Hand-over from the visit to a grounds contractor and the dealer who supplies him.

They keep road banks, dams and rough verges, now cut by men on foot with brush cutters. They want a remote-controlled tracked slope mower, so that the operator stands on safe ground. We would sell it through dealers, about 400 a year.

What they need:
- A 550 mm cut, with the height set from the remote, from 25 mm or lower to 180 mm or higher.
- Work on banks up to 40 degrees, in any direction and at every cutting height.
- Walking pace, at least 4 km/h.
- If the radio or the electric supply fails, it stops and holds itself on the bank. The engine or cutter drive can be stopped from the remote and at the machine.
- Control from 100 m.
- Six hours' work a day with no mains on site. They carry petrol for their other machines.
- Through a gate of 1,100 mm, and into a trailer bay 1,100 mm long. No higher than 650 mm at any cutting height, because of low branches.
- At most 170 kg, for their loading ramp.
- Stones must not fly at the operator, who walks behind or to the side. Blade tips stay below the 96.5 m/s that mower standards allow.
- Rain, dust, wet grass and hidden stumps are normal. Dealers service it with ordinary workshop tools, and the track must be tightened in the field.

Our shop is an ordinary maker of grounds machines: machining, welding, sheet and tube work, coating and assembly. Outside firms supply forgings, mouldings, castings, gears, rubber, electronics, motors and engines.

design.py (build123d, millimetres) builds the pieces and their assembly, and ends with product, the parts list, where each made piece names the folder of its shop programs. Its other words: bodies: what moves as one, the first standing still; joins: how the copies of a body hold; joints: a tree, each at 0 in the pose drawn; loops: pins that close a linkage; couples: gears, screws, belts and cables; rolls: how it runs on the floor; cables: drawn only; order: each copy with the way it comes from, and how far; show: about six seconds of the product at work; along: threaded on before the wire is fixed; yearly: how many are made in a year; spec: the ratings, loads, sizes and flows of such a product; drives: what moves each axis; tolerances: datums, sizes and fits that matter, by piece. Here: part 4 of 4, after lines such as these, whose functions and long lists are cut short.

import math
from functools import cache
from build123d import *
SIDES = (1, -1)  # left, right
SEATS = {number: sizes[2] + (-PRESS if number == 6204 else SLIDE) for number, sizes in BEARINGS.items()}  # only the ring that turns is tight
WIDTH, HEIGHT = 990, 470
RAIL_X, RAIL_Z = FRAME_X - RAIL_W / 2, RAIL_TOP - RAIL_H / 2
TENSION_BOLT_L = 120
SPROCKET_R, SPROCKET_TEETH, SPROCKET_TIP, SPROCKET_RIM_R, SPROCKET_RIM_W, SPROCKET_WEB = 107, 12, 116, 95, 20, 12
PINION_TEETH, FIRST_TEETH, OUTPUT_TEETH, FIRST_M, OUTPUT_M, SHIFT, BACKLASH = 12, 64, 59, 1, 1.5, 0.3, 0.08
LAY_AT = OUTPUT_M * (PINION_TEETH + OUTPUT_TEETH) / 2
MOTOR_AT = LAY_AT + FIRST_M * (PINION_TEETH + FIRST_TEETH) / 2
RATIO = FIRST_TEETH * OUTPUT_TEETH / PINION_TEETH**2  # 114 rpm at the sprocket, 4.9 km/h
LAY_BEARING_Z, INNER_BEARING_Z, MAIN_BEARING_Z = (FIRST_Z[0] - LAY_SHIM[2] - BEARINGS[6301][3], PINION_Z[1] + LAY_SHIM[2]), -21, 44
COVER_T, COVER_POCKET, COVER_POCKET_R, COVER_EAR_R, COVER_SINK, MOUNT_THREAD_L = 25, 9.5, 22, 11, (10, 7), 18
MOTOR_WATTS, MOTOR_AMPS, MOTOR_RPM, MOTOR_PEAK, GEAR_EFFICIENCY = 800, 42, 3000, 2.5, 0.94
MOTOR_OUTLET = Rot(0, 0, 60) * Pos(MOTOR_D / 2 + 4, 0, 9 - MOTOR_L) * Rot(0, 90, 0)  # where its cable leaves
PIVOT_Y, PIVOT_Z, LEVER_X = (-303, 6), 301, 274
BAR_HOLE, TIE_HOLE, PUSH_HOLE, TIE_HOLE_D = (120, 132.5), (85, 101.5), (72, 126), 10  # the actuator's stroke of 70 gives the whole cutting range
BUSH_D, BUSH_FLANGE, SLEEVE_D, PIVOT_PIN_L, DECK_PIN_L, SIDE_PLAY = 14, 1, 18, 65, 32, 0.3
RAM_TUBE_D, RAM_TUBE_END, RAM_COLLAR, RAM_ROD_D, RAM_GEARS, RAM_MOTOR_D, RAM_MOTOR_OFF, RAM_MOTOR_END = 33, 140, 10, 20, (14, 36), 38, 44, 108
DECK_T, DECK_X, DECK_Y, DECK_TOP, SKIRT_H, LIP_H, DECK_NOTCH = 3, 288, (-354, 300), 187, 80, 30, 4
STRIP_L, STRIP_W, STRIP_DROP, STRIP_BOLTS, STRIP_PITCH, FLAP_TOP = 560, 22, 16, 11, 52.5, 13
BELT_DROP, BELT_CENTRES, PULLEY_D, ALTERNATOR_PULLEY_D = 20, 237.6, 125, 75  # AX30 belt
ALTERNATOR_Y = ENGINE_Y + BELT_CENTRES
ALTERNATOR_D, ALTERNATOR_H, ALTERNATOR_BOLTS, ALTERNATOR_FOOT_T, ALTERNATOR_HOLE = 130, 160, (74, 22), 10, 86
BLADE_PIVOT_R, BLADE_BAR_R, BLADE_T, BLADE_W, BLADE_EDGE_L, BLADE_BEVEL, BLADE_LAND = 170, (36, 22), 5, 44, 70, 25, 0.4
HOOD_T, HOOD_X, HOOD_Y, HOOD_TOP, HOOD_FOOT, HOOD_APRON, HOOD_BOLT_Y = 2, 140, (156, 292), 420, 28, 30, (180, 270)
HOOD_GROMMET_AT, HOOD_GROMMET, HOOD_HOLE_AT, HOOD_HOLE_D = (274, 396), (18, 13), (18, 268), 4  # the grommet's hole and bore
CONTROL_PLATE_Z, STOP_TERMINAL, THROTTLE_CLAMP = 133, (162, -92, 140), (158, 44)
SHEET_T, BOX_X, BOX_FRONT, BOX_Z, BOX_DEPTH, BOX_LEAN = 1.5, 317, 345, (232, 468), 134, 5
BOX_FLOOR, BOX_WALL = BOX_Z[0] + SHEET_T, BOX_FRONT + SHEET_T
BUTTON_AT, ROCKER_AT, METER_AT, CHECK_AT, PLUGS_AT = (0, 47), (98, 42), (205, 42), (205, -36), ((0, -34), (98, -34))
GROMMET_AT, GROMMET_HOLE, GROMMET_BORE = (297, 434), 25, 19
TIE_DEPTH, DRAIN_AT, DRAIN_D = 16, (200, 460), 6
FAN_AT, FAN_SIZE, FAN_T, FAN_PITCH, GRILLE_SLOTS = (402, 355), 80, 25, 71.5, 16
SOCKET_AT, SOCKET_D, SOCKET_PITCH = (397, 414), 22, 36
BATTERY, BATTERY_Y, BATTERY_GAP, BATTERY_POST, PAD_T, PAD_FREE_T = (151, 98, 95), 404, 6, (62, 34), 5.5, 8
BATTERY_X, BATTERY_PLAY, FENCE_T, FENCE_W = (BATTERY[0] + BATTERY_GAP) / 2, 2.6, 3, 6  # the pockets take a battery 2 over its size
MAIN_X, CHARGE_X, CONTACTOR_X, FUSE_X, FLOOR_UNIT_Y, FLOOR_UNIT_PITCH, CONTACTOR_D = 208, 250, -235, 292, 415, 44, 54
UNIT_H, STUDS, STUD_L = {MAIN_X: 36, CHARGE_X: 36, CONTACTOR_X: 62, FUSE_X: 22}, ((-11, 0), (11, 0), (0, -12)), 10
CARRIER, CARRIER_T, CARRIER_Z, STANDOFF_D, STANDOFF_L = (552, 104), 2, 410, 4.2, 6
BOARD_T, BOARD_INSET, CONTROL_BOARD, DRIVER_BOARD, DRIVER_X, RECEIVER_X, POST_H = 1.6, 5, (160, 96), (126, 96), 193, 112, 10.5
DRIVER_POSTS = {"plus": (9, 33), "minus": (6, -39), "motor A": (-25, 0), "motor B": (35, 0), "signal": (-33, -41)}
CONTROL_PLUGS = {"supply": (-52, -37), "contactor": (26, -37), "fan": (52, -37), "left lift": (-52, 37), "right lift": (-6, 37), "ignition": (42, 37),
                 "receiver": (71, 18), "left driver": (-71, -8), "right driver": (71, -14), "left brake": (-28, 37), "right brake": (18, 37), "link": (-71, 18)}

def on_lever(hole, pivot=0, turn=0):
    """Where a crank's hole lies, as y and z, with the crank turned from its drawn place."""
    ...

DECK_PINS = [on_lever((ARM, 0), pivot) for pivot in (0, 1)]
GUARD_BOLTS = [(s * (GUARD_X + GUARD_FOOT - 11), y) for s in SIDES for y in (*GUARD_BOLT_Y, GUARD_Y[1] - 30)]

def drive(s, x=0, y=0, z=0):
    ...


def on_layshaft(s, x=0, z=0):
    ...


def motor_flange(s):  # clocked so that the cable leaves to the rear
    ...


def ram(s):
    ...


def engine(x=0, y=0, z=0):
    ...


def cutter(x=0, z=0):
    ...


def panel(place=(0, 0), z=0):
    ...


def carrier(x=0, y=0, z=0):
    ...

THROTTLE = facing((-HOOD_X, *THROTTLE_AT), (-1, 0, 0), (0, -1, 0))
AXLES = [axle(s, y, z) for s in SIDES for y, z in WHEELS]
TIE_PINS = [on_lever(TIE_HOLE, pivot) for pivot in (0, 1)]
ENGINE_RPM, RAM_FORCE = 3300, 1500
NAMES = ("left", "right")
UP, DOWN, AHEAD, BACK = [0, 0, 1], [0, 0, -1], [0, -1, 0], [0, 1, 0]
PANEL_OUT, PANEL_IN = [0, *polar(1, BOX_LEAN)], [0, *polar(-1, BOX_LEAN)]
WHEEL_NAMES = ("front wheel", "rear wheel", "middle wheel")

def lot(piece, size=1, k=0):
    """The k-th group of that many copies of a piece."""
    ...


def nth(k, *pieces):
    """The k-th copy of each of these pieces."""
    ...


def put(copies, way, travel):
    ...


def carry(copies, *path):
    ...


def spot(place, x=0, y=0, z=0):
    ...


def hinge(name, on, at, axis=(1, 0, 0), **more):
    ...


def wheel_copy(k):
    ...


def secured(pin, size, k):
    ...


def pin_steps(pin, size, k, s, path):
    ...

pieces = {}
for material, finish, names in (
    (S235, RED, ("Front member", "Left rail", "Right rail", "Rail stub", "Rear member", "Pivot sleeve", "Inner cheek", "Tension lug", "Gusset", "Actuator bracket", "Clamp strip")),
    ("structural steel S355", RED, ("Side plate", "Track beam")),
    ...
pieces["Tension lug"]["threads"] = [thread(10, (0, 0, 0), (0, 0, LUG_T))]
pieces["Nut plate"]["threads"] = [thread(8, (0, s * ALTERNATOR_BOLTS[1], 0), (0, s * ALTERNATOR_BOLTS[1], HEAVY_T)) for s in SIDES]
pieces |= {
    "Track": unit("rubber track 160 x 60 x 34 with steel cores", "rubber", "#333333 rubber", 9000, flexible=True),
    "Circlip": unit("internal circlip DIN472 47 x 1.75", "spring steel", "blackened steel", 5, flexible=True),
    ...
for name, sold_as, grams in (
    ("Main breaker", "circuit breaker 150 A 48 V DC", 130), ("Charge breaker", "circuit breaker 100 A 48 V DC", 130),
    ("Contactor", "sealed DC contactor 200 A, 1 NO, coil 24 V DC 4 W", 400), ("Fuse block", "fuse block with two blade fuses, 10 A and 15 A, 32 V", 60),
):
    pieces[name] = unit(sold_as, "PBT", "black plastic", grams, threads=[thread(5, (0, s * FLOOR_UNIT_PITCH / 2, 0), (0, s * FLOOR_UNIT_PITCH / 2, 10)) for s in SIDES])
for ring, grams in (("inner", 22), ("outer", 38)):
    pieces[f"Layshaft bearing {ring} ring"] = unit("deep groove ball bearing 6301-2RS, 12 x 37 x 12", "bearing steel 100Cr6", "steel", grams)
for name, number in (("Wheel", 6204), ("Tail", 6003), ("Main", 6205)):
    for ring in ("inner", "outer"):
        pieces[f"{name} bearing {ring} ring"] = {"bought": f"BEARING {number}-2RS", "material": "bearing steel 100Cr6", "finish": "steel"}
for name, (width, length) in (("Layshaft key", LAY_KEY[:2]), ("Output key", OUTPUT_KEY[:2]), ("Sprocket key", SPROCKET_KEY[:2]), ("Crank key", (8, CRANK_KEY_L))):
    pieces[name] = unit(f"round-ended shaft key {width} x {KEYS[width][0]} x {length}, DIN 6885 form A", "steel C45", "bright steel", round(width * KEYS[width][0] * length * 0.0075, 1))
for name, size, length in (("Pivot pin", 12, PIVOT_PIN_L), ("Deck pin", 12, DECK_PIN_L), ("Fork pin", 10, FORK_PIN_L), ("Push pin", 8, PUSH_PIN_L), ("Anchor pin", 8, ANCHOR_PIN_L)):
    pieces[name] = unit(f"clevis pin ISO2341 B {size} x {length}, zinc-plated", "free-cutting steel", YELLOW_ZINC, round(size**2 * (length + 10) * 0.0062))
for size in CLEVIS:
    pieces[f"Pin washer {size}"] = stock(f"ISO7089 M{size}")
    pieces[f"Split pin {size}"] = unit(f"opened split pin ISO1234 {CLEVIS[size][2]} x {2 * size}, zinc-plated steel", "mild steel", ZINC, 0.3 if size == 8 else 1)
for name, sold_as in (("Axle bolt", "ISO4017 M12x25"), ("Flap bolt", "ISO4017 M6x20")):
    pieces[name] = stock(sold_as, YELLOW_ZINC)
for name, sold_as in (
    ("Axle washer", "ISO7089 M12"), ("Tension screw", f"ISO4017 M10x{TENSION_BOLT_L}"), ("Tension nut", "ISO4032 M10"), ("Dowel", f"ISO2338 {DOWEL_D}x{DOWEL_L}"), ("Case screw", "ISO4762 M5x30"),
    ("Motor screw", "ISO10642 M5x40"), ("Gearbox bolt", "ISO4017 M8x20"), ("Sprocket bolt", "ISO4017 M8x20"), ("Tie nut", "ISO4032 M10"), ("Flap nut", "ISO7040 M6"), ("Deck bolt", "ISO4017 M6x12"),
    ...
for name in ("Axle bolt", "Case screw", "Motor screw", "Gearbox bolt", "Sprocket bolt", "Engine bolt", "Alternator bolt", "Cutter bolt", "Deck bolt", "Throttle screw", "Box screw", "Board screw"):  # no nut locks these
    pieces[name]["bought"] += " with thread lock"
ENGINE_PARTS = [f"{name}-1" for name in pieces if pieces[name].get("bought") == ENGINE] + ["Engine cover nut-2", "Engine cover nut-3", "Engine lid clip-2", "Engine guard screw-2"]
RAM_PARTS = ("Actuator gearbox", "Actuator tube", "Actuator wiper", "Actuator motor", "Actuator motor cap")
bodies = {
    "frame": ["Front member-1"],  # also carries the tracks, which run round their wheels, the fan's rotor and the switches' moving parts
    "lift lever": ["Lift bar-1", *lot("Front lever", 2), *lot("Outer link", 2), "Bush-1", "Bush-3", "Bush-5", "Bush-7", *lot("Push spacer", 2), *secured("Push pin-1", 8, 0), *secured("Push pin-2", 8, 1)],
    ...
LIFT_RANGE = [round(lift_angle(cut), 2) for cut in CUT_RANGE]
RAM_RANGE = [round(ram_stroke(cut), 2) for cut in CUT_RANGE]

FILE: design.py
joints = [
    hinge("lift lever", "frame", (LEVER_X, PIVOT_Y[0], PIVOT_Z)),
    hinge("deck", "lift lever", (LEVER_X, *DECK_PINS[0])),
    hinge("cutter", "deck", spot(engine()), DOWN),
    hinge("first blade", "cutter", spot(cutter(BLADE_PIVOT_R, -BLADE_T / 2)), UP, holds_by="load"),
    hinge("second blade", "cutter", spot(cutter(-BLADE_PIVOT_R, -BLADE_T / 2)), UP, holds_by="load"),
    hinge("alternator", "deck", spot(engine(y=BELT_CENTRES)), DOWN),
    hinge("throttle", "deck", spot(THROTTLE, -15, 6, 18), range=[-12, 48], holds_by=["Throttle housing-1", "Throttle lever-1"]),
]
couples = [{"follows": "alternator", "drive": "cutter", "between": ["Alternator rotor-1", "Engine pulley-1"], "belt": "Belt-1"}]
drives = [{"joint": "cutter", "by": ["Engine crankcase-1", "Engine crankshaft-1"], "rated": 12, "peak": 13, "speed": 6 * ENGINE_RPM}]  # started and throttled by hand; the controller only stops it
loops = []
joins = [  # MIG welds, and what is pressed or snapped in
    *[["Box shell-1", other, "weld"] for other in (*nth(0, "Filter end", "Fan end", "Box rim", "Panel frame", "Rear member"), *lot("Rail stub", 2))],
    *[["Lift bar-1", other, "weld"] for other in lot("Front lever", 2) + lot("Outer link", 2)],
    *[["Deck-1", lug_copy, "weld"] for lug_copy in lot("Deck lug", 4)],
    ["Blade bar-1", "Blade hub-1", "weld"],
    *[[nut, "Belt guard-1" if k < len(GUARD_BOLTS) else "Deck-1", "press"] for k, nut in enumerate(lot("Deck nut", 10))],
    *[[nut, "Panel frame-1", "press"] for nut in lot("Clinch nut", 6)],
    *[[nut, "Board carrier-1", "press"] for nut in lot("Clinch nut", 2, 3) + lot("Standoff", 12)],
    *[[nut, "Battery strap-1", "press"] for nut in lot("Clinch nut", 2, 4)],
    *[[part, "Rear panel-1", "snap"] for part in ("Engine switch housing-1", "Voltmeter case-1", *lot("Hole plug", 2))],
    ["Voltmeter window-1", "Voltmeter case-1", "glue"],
    ["Radio receiver-1", "Board carrier-1", "glue"],  # this and the next three stick by adhesive tape
    ["Battery pad-1", "Battery strap-1", "glue"],
    *[[pad, "Board carrier-1", "glue"] for pad in lot("Heat pad", 2)],
    *[[tie, end, "glue"] for tie, end in zip(lot("Cable tie", 2), nth(0, "Filter end", "Fan end"))],
    *[[copy, "Box shell-1", "rests"] for copy in lot("Battery", 2)],  # they stand in the fence's pockets, and the strap's foam presses them onto the floor
    ["Crank key-1", "Engine crankshaft-1", "press"],  # all keys and dowels sit in transition fits, and are shut in by the next piece
]
frame_steps, wheel_steps, lever_steps, lift_steps, drive_steps = [{"put": ["Front member-1"]}], [], [{"put": ["Lift bar-1"]}], [], []
TRACK_TORQUE = MOTOR_WATTS / (MOTOR_RPM * math.pi / 30) * RATIO * GEAR_EFFICIENCY

for k, (s, side) in enumerate(zip(SIDES, NAMES)):
    out, inward = (s, 0, 0), (-s, 0, 0)
    rail = f"{side.title()} rail-1"
    stub_copy, plate_copy, beam_copy, cheek_copy = nth(k, "Rail stub", "Side plate", "Track beam", "Inner cheek")
    lugs = lot("Tension lug", 4, k)
    joins += [[a, b, "weld"] for a, b in (
        ("Front member-1", rail), (rail, plate_copy), (stub_copy, plate_copy), ("Rear member-1", plate_copy), (plate_copy, beam_copy), (beam_copy, cheek_copy),
        *[(rail, part) for part in lot("Pivot sleeve", 2, k) + lot("Actuator bracket", 2, k)], *zip((beam_copy, cheek_copy) * 2, lugs),
        *[(part, other) for part in lot("Gusset", 2, k) for other in (plate_copy, beam_copy)])]
    frame_steps += [
        put(rail, out, 60), put(lot("Pivot sleeve", 2, k), inward, 60), *[put(part, UP, 40) for part in lot("Actuator bracket", 2, k)], put(plate_copy, out, 40), put(stub_copy, UP, 90),
        {"group": f"{side} beam", "steps": [{"put": [beam_copy]}, put(cheek_copy, DOWN, 60), put(lugs[::2], out, 40), put(lugs[1::2], inward, 40)]},
        put(f"@{side} beam", out, 60), put(lot("Gusset", 2, k), UP, 50)]

    for n, wheel in enumerate(WHEEL_NAMES):
        w = 3 * k + n
        inner, outer = lot("Wheel bearing inner ring", 2, w), lot("Wheel bearing outer ring", 2, w)
        clip, axle_copy, shim, spacer = nth(w, "Circlip", "Wheel axle", "Axle shim", "Axle spacer")
        bodies[f"{side} {wheel}"] = [wheel_copy(w), *outer, clip]
        joints.append(hinge(f"{side} {wheel}", "frame", spot(AXLES[w])))  # an end wheel's axle also slides in its slots until two bolts clamp it
        couples.append({"follows": f"{side} {wheel}", "drive": f"{side} track", "between": [wheel_copy(w), f"Sprocket-{k + 1}"], "belt": f"Track-{k + 1}"})
        joins += [[ring, wheel_copy(w), "press"] for ring in outer]
        wheel_steps += [
            {"group": f"{side} {wheel}", "steps": [{"put": [wheel_copy(w)]}, *[put(list(pair), out, 50) for pair in zip(inner, outer)], put(clip, out, 20), put(axle_copy, inward, 70), put(shim, out, 30), put(spacer, out, 30)]},
            put(f"@{side} {wheel}", DOWN, 140)]
        for j, way in enumerate((out, inward)):
            if n < 2:
                yoke_copy, washer_copy, bolt, screw, nut = nth(4 * k + 2 * n + j, "Tension yoke", "Axle washer", "Axle bolt", "Tension screw", "Tension nut")
                toward_end = (0, 2 * n - 1, 0)
                wheel_steps += [put(screw, toward_end, TENSION_BOLT_L), put(nut, (0, 1 - 2 * n, 0), 50), put(yoke_copy, toward_end, 80), put(washer_copy, way, 20), put(bolt, way, 30)]
            else:
                wheel_steps += [put(f"Axle washer-{9 + 2 * k + j}", way, 20), put(f"Axle bolt-{9 + 2 * k + j}", way, 30)]

    case_copy, cover_copy, lay, first, lay_key = nth(k, "Gear case", "Gear cover", "Layshaft", "First wheel", "Layshaft key")
    shaft, output, output_key, sleeve_copy, seal_copy = nth(k, "Output shaft", "Output wheel", "Output key", "Seal ring", "Shaft seal")
    lay_shims = lot("Layshaft shim", 2, k)
    sprocket_parts = nth(k, "Sprocket key", "Sprocket", "Sprocket washer", "Sprocket bolt")
    tail, main = (nth(k, f"{name} bearing inner ring", f"{name} bearing outer ring") for name in ("Tail", "Main"))
    lay_bearings = list(zip(lot("Layshaft bearing inner ring", 2, k), lot("Layshaft bearing outer ring", 2, k)))
    motor = nth(k, "Motor stator", "Motor end cap", "Motor rotor", "Brake disc", "Motor brake")
    bodies[f"{side} track"] = [shaft, output, output_key, sleeve_copy, tail[0], main[0], *sprocket_parts]
    bodies[f"{side} layshaft"] = [lay, first, lay_key, *lay_shims, *[pair[0] for pair in lay_bearings]]
    bodies[f"{side} motor"] = motor[2:4]
    joints += [hinge(f"{side} {name}", "frame", spot(drive(s, x, 0, z))) for name, x, z in (("track", 0, MAIN_BEARING_Z), ("layshaft", LAY_AT, 0), ("motor", MOTOR_AT, -COVER_T))]
    couples += [{"follows": f"{side} layshaft", "drive": f"{side} track", "ratio": -OUTPUT_TEETH / PINION_TEETH, "between": [lay, output]},
                {"follows": f"{side} motor", "drive": f"{side} layshaft", "ratio": -FIRST_TEETH / PINION_TEETH, "between": [motor[2], first]}]
    drives.append({"joint": f"{side} track", "by": [motor[0], motor[2]], "rated": round(TRACK_TORQUE), "peak": round(MOTOR_PEAK * TRACK_TORQUE), "speed": round(6 * MOTOR_RPM / RATIO), "brake": True})
    joins += [[a, b, "press"] for a, b in (
        (first, lay), (output, shaft), (tail[0], shaft), (main[0], shaft), (seal_copy, case_copy),
        *[(pair[0], lay) for pair in lay_bearings], *[(pin, case_copy) for pin in lot("Dowel", 2, k)], (lay_key, lay), (output_key, shaft), (sprocket_parts[0], shaft))]
    drive_steps += [
        {"group": f"{side} gearbox", "steps": [
            {"put": [case_copy]}, put(lot("Dowel", 2, k), inward, 20),
            {"group": f"{side} gears", "steps": [  # the wheels overlap the bearings, so both shafts go in together, in mesh
                {"put": [shaft]}, put(output_key, UP, 20), put(output, out, 120), put(main, out, 80), put(tail, inward, 20),
                {"group": f"{side} lay", "steps": [
                    {"put": [lay]}, put(lay_key, Plane(on_layshaft(s)).x_dir, 20), put(first, inward, 35),
                    *[put(part, way, 20) for way, ring, pair in zip((inward, out), lay_shims, lay_bearings) for part in (ring, list(pair))]]},
                put(f"@{side} lay", UP, 40)]},
            put(f"@{side} gears", inward, 130), put(cover_copy, inward, 30), put(lot("Case screw", 4, k), inward, 40),
            put(seal_copy, out, 70), put(sleeve_copy, out, 70), put(motor, inward, 40), put(lot("Motor screw", 3, k), out, 50)]},
        put(f"@{side} gearbox", UP, 250), put(lot("Gearbox bolt", 4, k), out, 30), put(sprocket_parts[0], UP, 20), *[put(part, out, 60) for part in sprocket_parts[1:]]]

    lever_copy, link_copy, crank_copy, rod, ram_rod = nth(k, "Front lever", "Outer link", "Rear crank", "Tie rod", "Actuator rod")
    forks, tie_nuts, fork_pins = lot("Tie fork", 2, k), lot("Tie nut", 2, k), lot("Fork pin", 2, k)
    pivot_bushes, deck_bushes = lot("Bush", 2, k), lot("Bush", 2, 2 + k)
    bodies[f"{side} crank"] = [crank_copy, pivot_bushes[1], deck_bushes[1]]
    bodies[f"{side} tie rod"] = [rod, *forks, *tie_nuts, *[copy for j, pin in enumerate(fork_pins) for copy in secured(pin, 10, 2 * k + j)]]
    bodies[f"{side} actuator"] = nth(k, *RAM_PARTS)
    bodies[f"{side} lift"] = [ram_rod]
    joints += [
        hinge(f"{side} crank", "frame", (s * LEVER_X, PIVOT_Y[1], PIVOT_Z)), hinge(f"{side} tie rod", "lift lever", (s * LEVER_X, *TIE_PINS[0])), hinge(f"{side} actuator", "frame", spot(ram(s))),
        {"name": f"{side} lift", "type": "slide", "on": f"{side} actuator", "moves": f"{side} lift", "at": spot(ram(s), z=RAM_TUBE_END), "axis": list(Plane(ram(s)).z_dir), "range": RAM_RANGE}]
    loops += [{"between": between, "at": [s * x, *place], "axis": [1, 0, 0]} for between, x, place in (
        ([f"{side} crank", "deck"], LEVER_X, DECK_PINS[1]), ([f"{side} tie rod", f"{side} crank"], LEVER_X, TIE_PINS[1]), ([f"{side} lift", "lift lever"], RAIL_X, on_lever(PUSH_HOLE)))]
    drives.append({"joint": f"{side} lift", "by": [f"Actuator motor-{k + 1}", ram_rod], "rated": RAM_FORCE, "peak": RAM_FORCE, "speed": 6, "brake": True})  # the brake is its self-locking screw
    joins += [[part, host, "press"] for pair in (pivot_bushes, deck_bushes) for part, host in zip(pair, (lever_copy, crank_copy))]
    lever_steps += [put(lever_copy, out, 70), put(link_copy, out, 20)]
    lift_steps += [
        {"group": f"{side} crank", "steps": [{"put": [crank_copy]}, put(pivot_bushes[1], out, 20), put(deck_bushes[1], inward, 20)]}, put(f"@{side} crank", UP, 200),
        *[step for j in (0, 1) for step in pin_steps(f"Pivot pin-{2 * k + j + 1}", 12, 2 * k + j, s, [(s * 70, 0, 0)])],
        *[step for j in (0, 1) for step in pin_steps(f"Deck pin-{2 * k + j + 1}", 12, 4 + 2 * k + j, s, [(s * (DECK_PIN_L + 1), 0, 0), (0, 0, 20)])],
        {"group": f"{side} tie rod", "steps": [{"put": [rod]}, *[put(part, way, 50) for pair in (tie_nuts, forks) for part, way in zip(pair, (AHEAD, BACK))]]}, carry(f"@{side} tie rod", (0, 12, 30), (0, 0, 80)),
        *[step for j, pin in enumerate(fork_pins) for step in pin_steps(pin, 10, 2 * k + j, s, [(s * 40, 0, 0)])],
        carry(nth(k, *RAM_PARTS, "Actuator rod"), (0, 2, 32), (0, 10, 6), (0, 0, 100)),
        put(f"Push spacer-{k + 1}", (0, -0.8, 0.6), 25), *pin_steps(f"Push pin-{k + 1}", 8, k, s, [(s * 70, 0, 0)]), *pin_steps(f"Anchor pin-{k + 1}", 8, 2 + k, s, [(s * 40, 0, 0)])]
lever_steps += [put(f"Bush-{n}", (s, 0, 0), 20) for n, s in ((1, 1), (3, -1), (5, -1), (7, 1))]

deck_steps = [
    {"put": ["Deck-1"]}, put(lot("Deck lug", 4), UP, 40), put(lot("Deck nut", 10)[6:], DOWN, 30),
    put("Flap-1", AHEAD, 20), put("Clamp strip-1", AHEAD, 20), put(lot("Flap bolt", STRIP_BOLTS), AHEAD, 30), carry(lot("Flap nut", STRIP_BOLTS), (0, 11, 0), (0, 0, -40)),
    put(ENGINE_PARTS, UP, 80), put(lot("Mounting washer", 3), DOWN, 50), put(lot("Engine bolt", 3), DOWN, 50),
    put(nth(0, "Alternator stator", "Alternator rotor"), UP, 200), put(lot("Nut plate", 2), DOWN, 50), put(lot("Mounting washer", 7)[3:], UP, 30), put(lot("Alternator bolt", 4), UP, 40),
    put("Crank key-1", (1, 0, 0), 20), put("Engine pulley-1", DOWN, 70),
    {"put": ["Belt-1"], "in_place": "wound"},  # endless: it is laid over both pulleys with the alternator slid forward
    {"group": "guard", "steps": [{"put": ["Belt guard-1"]}, put(lot("Deck nut", 6), DOWN, 40)]}, put("@guard", DOWN, 90), put(lot("Deck bolt", 6), UP, 20),
    {"group": "blade holder", "steps": [{"put": ["Blade bar-1"]}, put("Blade hub-1", UP, 30), put(lot("Swing blade", 2), DOWN, 20), put(lot("Blade bush", 2), DOWN, 20), put(lot("Blade bolt", 2), DOWN, 40), put(lot("Blade nut", 2), UP, 30)]},
    put("@blade holder", DOWN, 70), put("Cutter washer-1", DOWN, 20), put("Cutter bolt-1", DOWN, 40),
    {"group": "cover", "steps": [{"put": ["Alternator cover-1"]}, put("Cover grommet-1", (-1, 0, 0), 20), put(nth(0, "Throttle housing", "Throttle lever"), (-1, 0, 0), 40), put(lot("Throttle screw", 2), (1, 0, 0), 20)]},
    put("@cover", UP, 250), put(lot("Deck bolt", 10)[6:], UP, 20),
]
box_steps = [{"put": ["Box shell-1"]}, put("Filter end-1", (1, 0, 0), 20), put("Fan end-1", (-1, 0, 0), 20),
             {"group": "panel frame", "steps": [{"put": ["Panel frame-1"]}, put(lot("Clinch nut", 6), PANEL_IN, 10)]}, put("@panel frame", BACK, 40), put("Box rim-1", BACK, 30)]
THROUGH_OPENING = (0, 200, 0)
electric_steps = [
    put(lot("Grommet", 2), AHEAD, 20), *[carry(f"Cable tie-{k + 1}", (0, 20, 0), (-60 * s, 0, -50), THROUGH_OPENING) for k, s in enumerate(SIDES)],
    carry(nth(0, "Fan frame", "Fan rotor"), (60, 0, 0), THROUGH_OPENING), put(lot("Fan screw", 4), (-1, 0, 0), 40), put(lot("Box nut", 4), (1, 0, 0), 20),
    put(nth(0, "Air filter", "Charging socket"), (1, 0, 0), 40), put(lot("Filter screw", 6), (1, 0, 0), 30), carry(lot("Box nut", 10)[4:], (-40, 0, 0), THROUGH_OPENING),
    {"group": "boards", "steps": [{"put": ["Board carrier-1"]}, put(lot("Standoff", 12), AHEAD, 20), put(lot("Clinch nut", 2, 3), BACK, 20), put(lot("Heat pad", 2), BACK, 20),
                                  put(["Control board-1", *lot("Driver board", 2)], BACK, 20), put(lot("Board screw", 12), BACK, 20), put("Radio receiver-1", BACK, 30)]},
    carry("@boards", (0, 30, 0), (0, 0, -60), THROUGH_OPENING), put(lot("Box screw", 2, 3), AHEAD, 20),
    carry("Fuse block-1", (-50, 0, 50), THROUGH_OPENING), carry(nth(0, "Charge breaker", "Main breaker", "Contactor"), (0, 0, 50), THROUGH_OPENING), put(lot("Box screw", 18)[10:], DOWN, 20),
    carry("Battery fence-1", (0, 0, 42), THROUGH_OPENING), *[carry(f"Battery-{k + 1}", (0, 0, 25), (12 * s, 0, 0), THROUGH_OPENING) for k, s in enumerate(SIDES)],
    {"group": "strap", "steps": [{"put": ["Battery strap-1"]}, put(lot("Clinch nut", 2, 4), UP, 20), put("Battery pad-1", DOWN, 20)]},
    carry("@strap", (0, 0, 42), THROUGH_OPENING), put(lot("Box screw", 2, 4), DOWN, 20),
    {"group": "panel", "steps": [
        {"put": ["Rear panel-1"]}, put(nth(0, "Stop button body", "Stop button head"), PANEL_OUT, 60), put("Stop button nut-1", PANEL_IN, 50), put("Battery check button-1", PANEL_OUT, 40),
        put("Check button nut-1", PANEL_IN, 40), put(nth(0, "Engine switch housing", "Engine switch rocker"), PANEL_OUT, 30), put(nth(0, "Voltmeter case", "Voltmeter window"), PANEL_OUT, 30), put(lot("Hole plug", 2), PANEL_OUT, 20)]},
    put("@panel", PANEL_OUT, 70), put(lot("Box screw", 6), PANEL_OUT, 20),
]
order = [
    *frame_steps, put("Rear member-1", BACK, 150), {"group": "box", "steps": box_steps}, put("@box", UP, 120), *wheel_steps, *electric_steps,
    {"group": "deck", "steps": deck_steps}, put("@deck", DOWN, 420), {"group": "lift lever", "steps": lever_steps}, put("@lift lever", UP, 250), *lift_steps, *drive_steps,
    *[{"put": [copy], "in_place": "wound"} for copy in lot("Track", 2)],  # endless: each is laid on from the side with its end wheels drawn in, then tensioned
]


def lead(d, colour, *corners, last="frame", carried=1):
    """A cable laid along straights with rounded corners. Its last corners (carried) ride on the body named last."""
    path = [Vector(corner) for corner in corners]
    ways = [(b - a).normalized() for a, b in zip(path, path[1:])]
    bent = [False, *[a.dot(b) < 0.9999 for a, b in zip(ways, ways[1:])], False]
    room = [(b - a).length * (0.45 if bent[k] and bent[k + 1] else 0.9) for k, (a, b) in enumerate(zip(path, path[1:]))]
    points = [(0, path[0], ways[0])]
    for k, corner in enumerate(path[1:-1], 1):
        cut = min(room[k - 1], room[k], 10 * d)
        points += [(k, corner - ways[k - 1] * cut, ways[k - 1]), (k, corner + ways[k] * cut, ways[k])] if bent[k] else [(k, corner, ways[k])]
    points.append((len(ways), path[-1], ways[-1]))
    through = [[last if k >= len(path) - carried else "frame", [round(v, 1) for v in point], [round(v, 3) for v in way]] for k, point, way in points]
    return {"d": d, "finish": f"{colour} rubber", "through": through}


def plug_in(name, out):
    """A control board plug and the point straight out from it."""
    return [spot(carrier(*CONTROL_PLUGS[name], STANDOFF_L + BOARD_T + z)) for z in (0, out)]


def post(s, name, out):
    x, y = DRIVER_POSTS[name]
    return [spot(carrier(x - s * DRIVER_X, y, STANDOFF_L + BOARD_T + z)) for z in (0 if name == "signal" else POST_H, out)]


def pole(s, side, up):
    """The rear poles (side 1) are the pack's: plus on the left battery, minus on the right."""
    return [(s * (BATTERY_X + BATTERY_POST[0]), BATTERY_Y + side * BATTERY_POST[1], BOX_FLOOR + BATTERY[2] + 4 + z) for z in (0, up)]


def stud(x, k, up):
    return [(x + STUDS[k][0], FLOOR_UNIT_Y + STUDS[k][1], BOX_FLOOR + UNIT_H[x] + STUD_L + z) for z in (0, up)]


def tag(place, depth, side, out=16):
    return [spot(panel((place[0] + 4 * side, place[1]), -z)) for z in (depth, depth + out)]


def through_wall(s, x, z, inside, outside):
    """Straight through the cable tie and the grommet."""
    return [(s * (GROMMET_AT[0] + x), BOX_FRONT + y, GROMMET_AT[1] + z) for y in (inside, TIE_DEPTH + 3, -2, -outside)]


def sleeved(s, d, at, route, cores, **riding):
    """Cores that leave by a grommet and then run in one braided sleeve. Each is its diameter, its colour, its way to the grommet,
    its place in that, its place in the sleeve, and its way on from the sleeve's end."""
    sleeve = lead(d, "black", *through_wall(s, *at, 0, BOOT_L)[2:], *route, **riding)
    return [sleeve, *[lead(core, colour, *before, *through_wall(s, *place, 56, BOOT_L), *[Vector(corner) + Vector(shift) for corner in (*route, *after)],
                           **{**riding, "carried": riding.get("carried", 1) + len(after)}) for core, colour, before, place, shift, after in cores]]


# Rail 24 V, 84 A rated and 210 A peak: two 12 V batteries in series, on 16 mm2 silicone wire. The alternator (79 A, regulated to 28 V) carries the load
#   through the 100 A breaker on 10 mm2 and floats the batteries, which add the peaks.
#   150 A breaker > 200 A contactor > 10 mm2 to each driver board. Each board's MOSFET bridge feeds one track motor (42 A, tripped at 105 A) on 2 x 8 mm2.
#   The controller folds a jammed motor back to 42 A after 5 s, and slows a descent that drives the rail above 28.9 V.
# Rail 24 V, 10 A: batteries > fuse > stop button > control board. Opening the button lets the motors' spring brakes close, drops the contactor and the lift relays,
#   and earths the ignition.
#   Q5 and Q6 release the brakes (0.7 A each). The controller drops them at standstill, and on loss of the radio, the link's voltage or a motor's current.
#   Before each day's work it drives each motor at 42 A against its closed brake, and refuses to travel if the motor turns.
#   Q7 charges the drivers' capacitors through 33 ohms before Q4 closes the contactor (0.17 A). The relays K1 and K2 reverse both lift actuators (2.5 A each).
#   K3 and the engine switch lie in parallel: either earths the ignition.
#   The fan (0.1 A) and the button's lamp run from this rail. The voltmeter hangs on its fuse, behind the check button.
# Rail 24 V, 15 A: charging socket > fuse > batteries.
# Rail 5 V, 1 A: the control board's converter feeds the controller and the radio receiver.
# Rails 12 V and 5 V, 0.1 A: each driver board's own regulators feed its gate drivers, its current amplifier and its trip.
RECTIFIER_X, RECTIFIER_Z, BOOT_L = -35, DECK_TOP + ALTERNATOR_H + 12, 24
cables = [  # a lead to a board's plug has a core for each of its pins
    lead(8, "red", *pole(1, -1, 22), *pole(-1, -1, 22)[::-1]),  # series link
    lead(8, "red", *pole(1, 1, 24), *stud(MAIN_X, 0, 77)[::-1]),
    lead(8, "red", *stud(MAIN_X, 1, 66), (120, 408, 352), (-120, 408, 352), *stud(CONTACTOR_X, 1, 42)[::-1]),
    lead(6, "red", *stud(MAIN_X, 0, 26), *stud(CHARGE_X, 0, 26)[::-1]),
    lead(6, "red", *stud(CONTACTOR_X, 0, 138), *post(-1, "plus", 59)[::-1]),
    lead(6, "red", *stud(CONTACTOR_X, 0, 78), (-170, 432, 448), (150, 432, 448), *post(1, "plus", 50)[::-1]),
    lead(2, "red", *plug_in("link", 48), (-200, 402, 350), *stud(CONTACTOR_X, 0, 30)[::-1]),  # precharge
    *[lead(6, "black", *pole(-1, 1, 41), *post(s, "minus", 40)[::-1]) for s in SIDES],
    lead(4, "red", *stud(MAIN_X, 0, 44), *stud(FUSE_X, 2, 54)[::-1]),
    lead(3, "red", *stud(FUSE_X, 0, 110), (60, 392, 396), *tag(BUTTON_AT, 42, -1)[::-1]),
    lead(3, "red", *tag(BUTTON_AT, 42, 1), *plug_in("supply", 30)[::-1]),
    lead(2, "black", *tag(BUTTON_AT, 42, 0, 10), *post(-1, "minus", 50)[::-1]),  # the lamp's return
    lead(3, "black", *pole(-1, 1, 30), *plug_in("supply", 34)[::-1]),
    lead(4, "black", *plug_in("contactor", 44), (-185, 392, 362), (-185, FLOOR_UNIT_Y, 275), (CONTACTOR_X + CONTACTOR_D / 2, FLOOR_UNIT_Y, 275)),
    lead(3, "black", *plug_in("fan", 46), (-250, FAN_AT[0], FAN_AT[1] + 39), (SHEET_T + FAN_T - BOX_X, FAN_AT[0], FAN_AT[1] + 39)),
    lead(4, "grey", *plug_in("receiver", 40), *[spot(carrier(RECEIVER_X, 18, CARRIER_T + 15 + z)) for z in (32, 0)]),
    lead(1.2, "black", *[spot(carrier(RECEIVER_X, 8, CARRIER_T + 15 + z)) for z in (0, 28)], *through_wall(-1, 0, 0, 47, 45)),  # the aerial, which must lie outside the steel box
    lead(2, "red", *stud(FUSE_X, 0, 90), (150, 422, 362), (-160, 422, 362), *tag(CHECK_AT, 26, -1)[::-1]),
    lead(2, "red", *tag(CHECK_AT, 26, 1), *tag(METER_AT, 18, 1, 24)[::-1]),
    lead(2, "black", *tag(METER_AT, 18, -1, 24), *pole(-1, 1, 50)[::-1]),
    lead(3, "red", *stud(FUSE_X, 1, 50), (255, SOCKET_AT[0], SOCKET_AT[1] - 4), (BOX_X - 24, SOCKET_AT[0], SOCKET_AT[1] - 4)),
    lead(3, "black", *post(1, "minus", 44), (250, SOCKET_AT[0], SOCKET_AT[1] + 4), (BOX_X - 24, SOCKET_AT[0], SOCKET_AT[1] + 4)),
]
# The Bowden cable drops behind the muffler, crosses under the cylinder and rises to the clamp on the engine's speed lever
to_speed_lever = [(-178, 10, 130), (-150, -60, 112), (-100, -70, 16), (0, -135, 16), (170, -135, 16), (205, -50, CONTROL_PLATE_Z + 10), (THROTTLE_CLAMP[0] + 2, THROTTLE_CLAMP[1] - 3.5, CONTROL_PLATE_Z + 10)]
cables.append(lead(5, "black", spot(THROTTLE, 54, 0, 18), spot(THROTTLE, 110, 0, 18), *[spot(engine(*corner)) for corner in to_speed_lever], last="deck", carried=2 + len(to_speed_lever)))
# The alternator's leads arch over the right motor, clear of the deck's path, and enter the cover through its grommet.
to_rectifier = [(-110, *HOOD_GROMMET_AT), (RECTIFIER_X - 35, ALTERNATOR_Y, RECTIFIER_Z), (RECTIFIER_X, ALTERNATOR_Y, RECTIFIER_Z)]
cables += sleeved(-1, 12.4, (-2, 3), [(-GROMMET_AT[0], 250, 442), (-250, 150, 456), (-188, 225, 440), (-185, *HOOD_GROMMET_AT), (10 - HOOD_X, *HOOD_GROMMET_AT)], [
    (6, "red", [*stud(CHARGE_X, 1, 158), (150, 424, 438), (-150, 424, 438)], (0, 5.8), (0, 0, 3), to_rectifier),
    (6, "black", post(-1, "minus", 44), (-5.2, 2.2), (0, 0, -3), to_rectifier)], last="deck", carried=2)
# The ignition's stop wire and the engine's earth, each looped over a tag of the engine switch, follow the left rail to the engine's control plate, with a loop for the lift.
terminal = spot(engine(*STOP_TERMINAL))
cables += [lead(2, colour, *plug_in("ignition", 40 + 3 * k), *tag(ROCKER_AT, 17, s)[::-1]) for k, (s, colour) in enumerate(zip(SIDES, ("blue", "black")))]
cables += sleeved(1, 7, (-3, 4), [(300, 200, 432), (296, 20, 418), (258, -60, 408), (236, -170, 385), (226, -170, 305), (215, *terminal[1:]), terminal], [
    (2, colour, [*tag(ROCKER_AT, 17, s, 24), (150, 420, 452 + 1.5 * s)], (-3, 4 + 1.2 * s), (0, 0, 1.2 * s), []) for s, colour in zip(SIDES, ("blue", "black"))], last="deck", carried=4)
for s, side in zip(SIDES, NAMES):
    outlet, gland = motor_flange(s) * MOTOR_OUTLET, ram(s) * Pos(0, RAM_MOTOR_OFF, RAM_GEARS[0] - 4)
    cables += [
        lead(4, "grey", *plug_in(f"{side} driver", 40), *post(s, "signal", 40)[::-1]),
        *sleeved(s, 12, (0, -3.5), [spot(outlet, z=34), spot(outlet)], [
            *[(5.4, "black", post(s, name, 46), (x, -3.5), (s * x, 0, 0), []) for name, x in (("motor A", s * 2.8), ("motor B", -s * 2.8))],
            (3, "black", plug_in(f"{side} brake", 50), (0, -7.7), (0, 0, -4.2), [])]),
        lead(5, "black", *plug_in(f"{side} lift", 56), *through_wall(s, 6, 1.5, 67, 40), (s * 314, 190, 432), (s * 314, 70, 400), spot(gland, z=-40), spot(gland), last=f"{side} actuator"),
        lead(GROMMET_BORE - 0.2, "black", *through_wall(s, 0, 0, 0, BOOT_L)[1:]),  # a glue-lined boot, shrunk over the cores, fills the grommet
    ]
ROLL_PER_TURN = SPROCKET_TEETH * 60
BEARING_SEATS = {  # bearing, x of its axis, a height within its seat
    "End wheel": [(6204, 0, 0)], "Middle wheel": [(6204, 0, 0)],
    "Gear case": [(6205, 0, MAIN_BEARING_Z + 5), (6301, LAY_AT, LAY_BEARING_Z[1] + 5)], "Gear cover": [(6003, 0, INNER_BEARING_Z + 5), (6301, LAY_AT, LAY_BEARING_Z[0] + 5)],
}

product = {
    "name": "Remote-controlled tracked slope mower",
    "yearly": 400,
    "pieces": pieces,
    "bodies": bodies,
    "joins": joins,
    "joints": joints,
    "loops": loops,
    "couples": couples,
    "drives": drives,
    "rolls": {"along": AHEAD, "wheels": []},  # it runs on its two tracks, 720 for each turn of the sprockets, and no wheel meets the ground
    "cables": cables,
    "order": order,
    "tolerances": {name: {"features": [{"at": [x + SEATS[number] / 2, 0, z], "size": "JS7"} for number, x, z in seats]} for name, seats in BEARING_SEATS.items()},
    "show": [
        {"move": {"left lift": RAM_RANGE[1]}, "seconds": 1},
        {"move": {"left lift": RAM_RANGE[0] + 8, "cutter": 720}, "seconds": 1.5},
        {"move": {"roll": ROLL_PER_TURN, "left track": 360, "right track": 360, "cutter": 2880}, "seconds": 2.5, "steady": True},
        {"move": {"left lift": 0, "cutter": 3600}, "seconds": 1},
    ],
    "spec": {
        "size": [WIDTH, None, HEIGHT],
        "grams": 151000,
        "volts": 24, "watts": 2 * MOTOR_WATTS, "use": "vehicle, outdoor", "rpm": ENGINE_RPM,
        "work": [{"drive": "left lift", "by": "motor", "out": "lift lever", "travel": round(LIFT_RANGE[1] - LIFT_RANGE[0]), "rated": 2 * RAM_FORCE}],
        "loads": [{"joint": f"{side} track", "newton_metres": round(MOTOR_PEAK * TRACK_TORQUE)} for side in NAMES],
    },
}
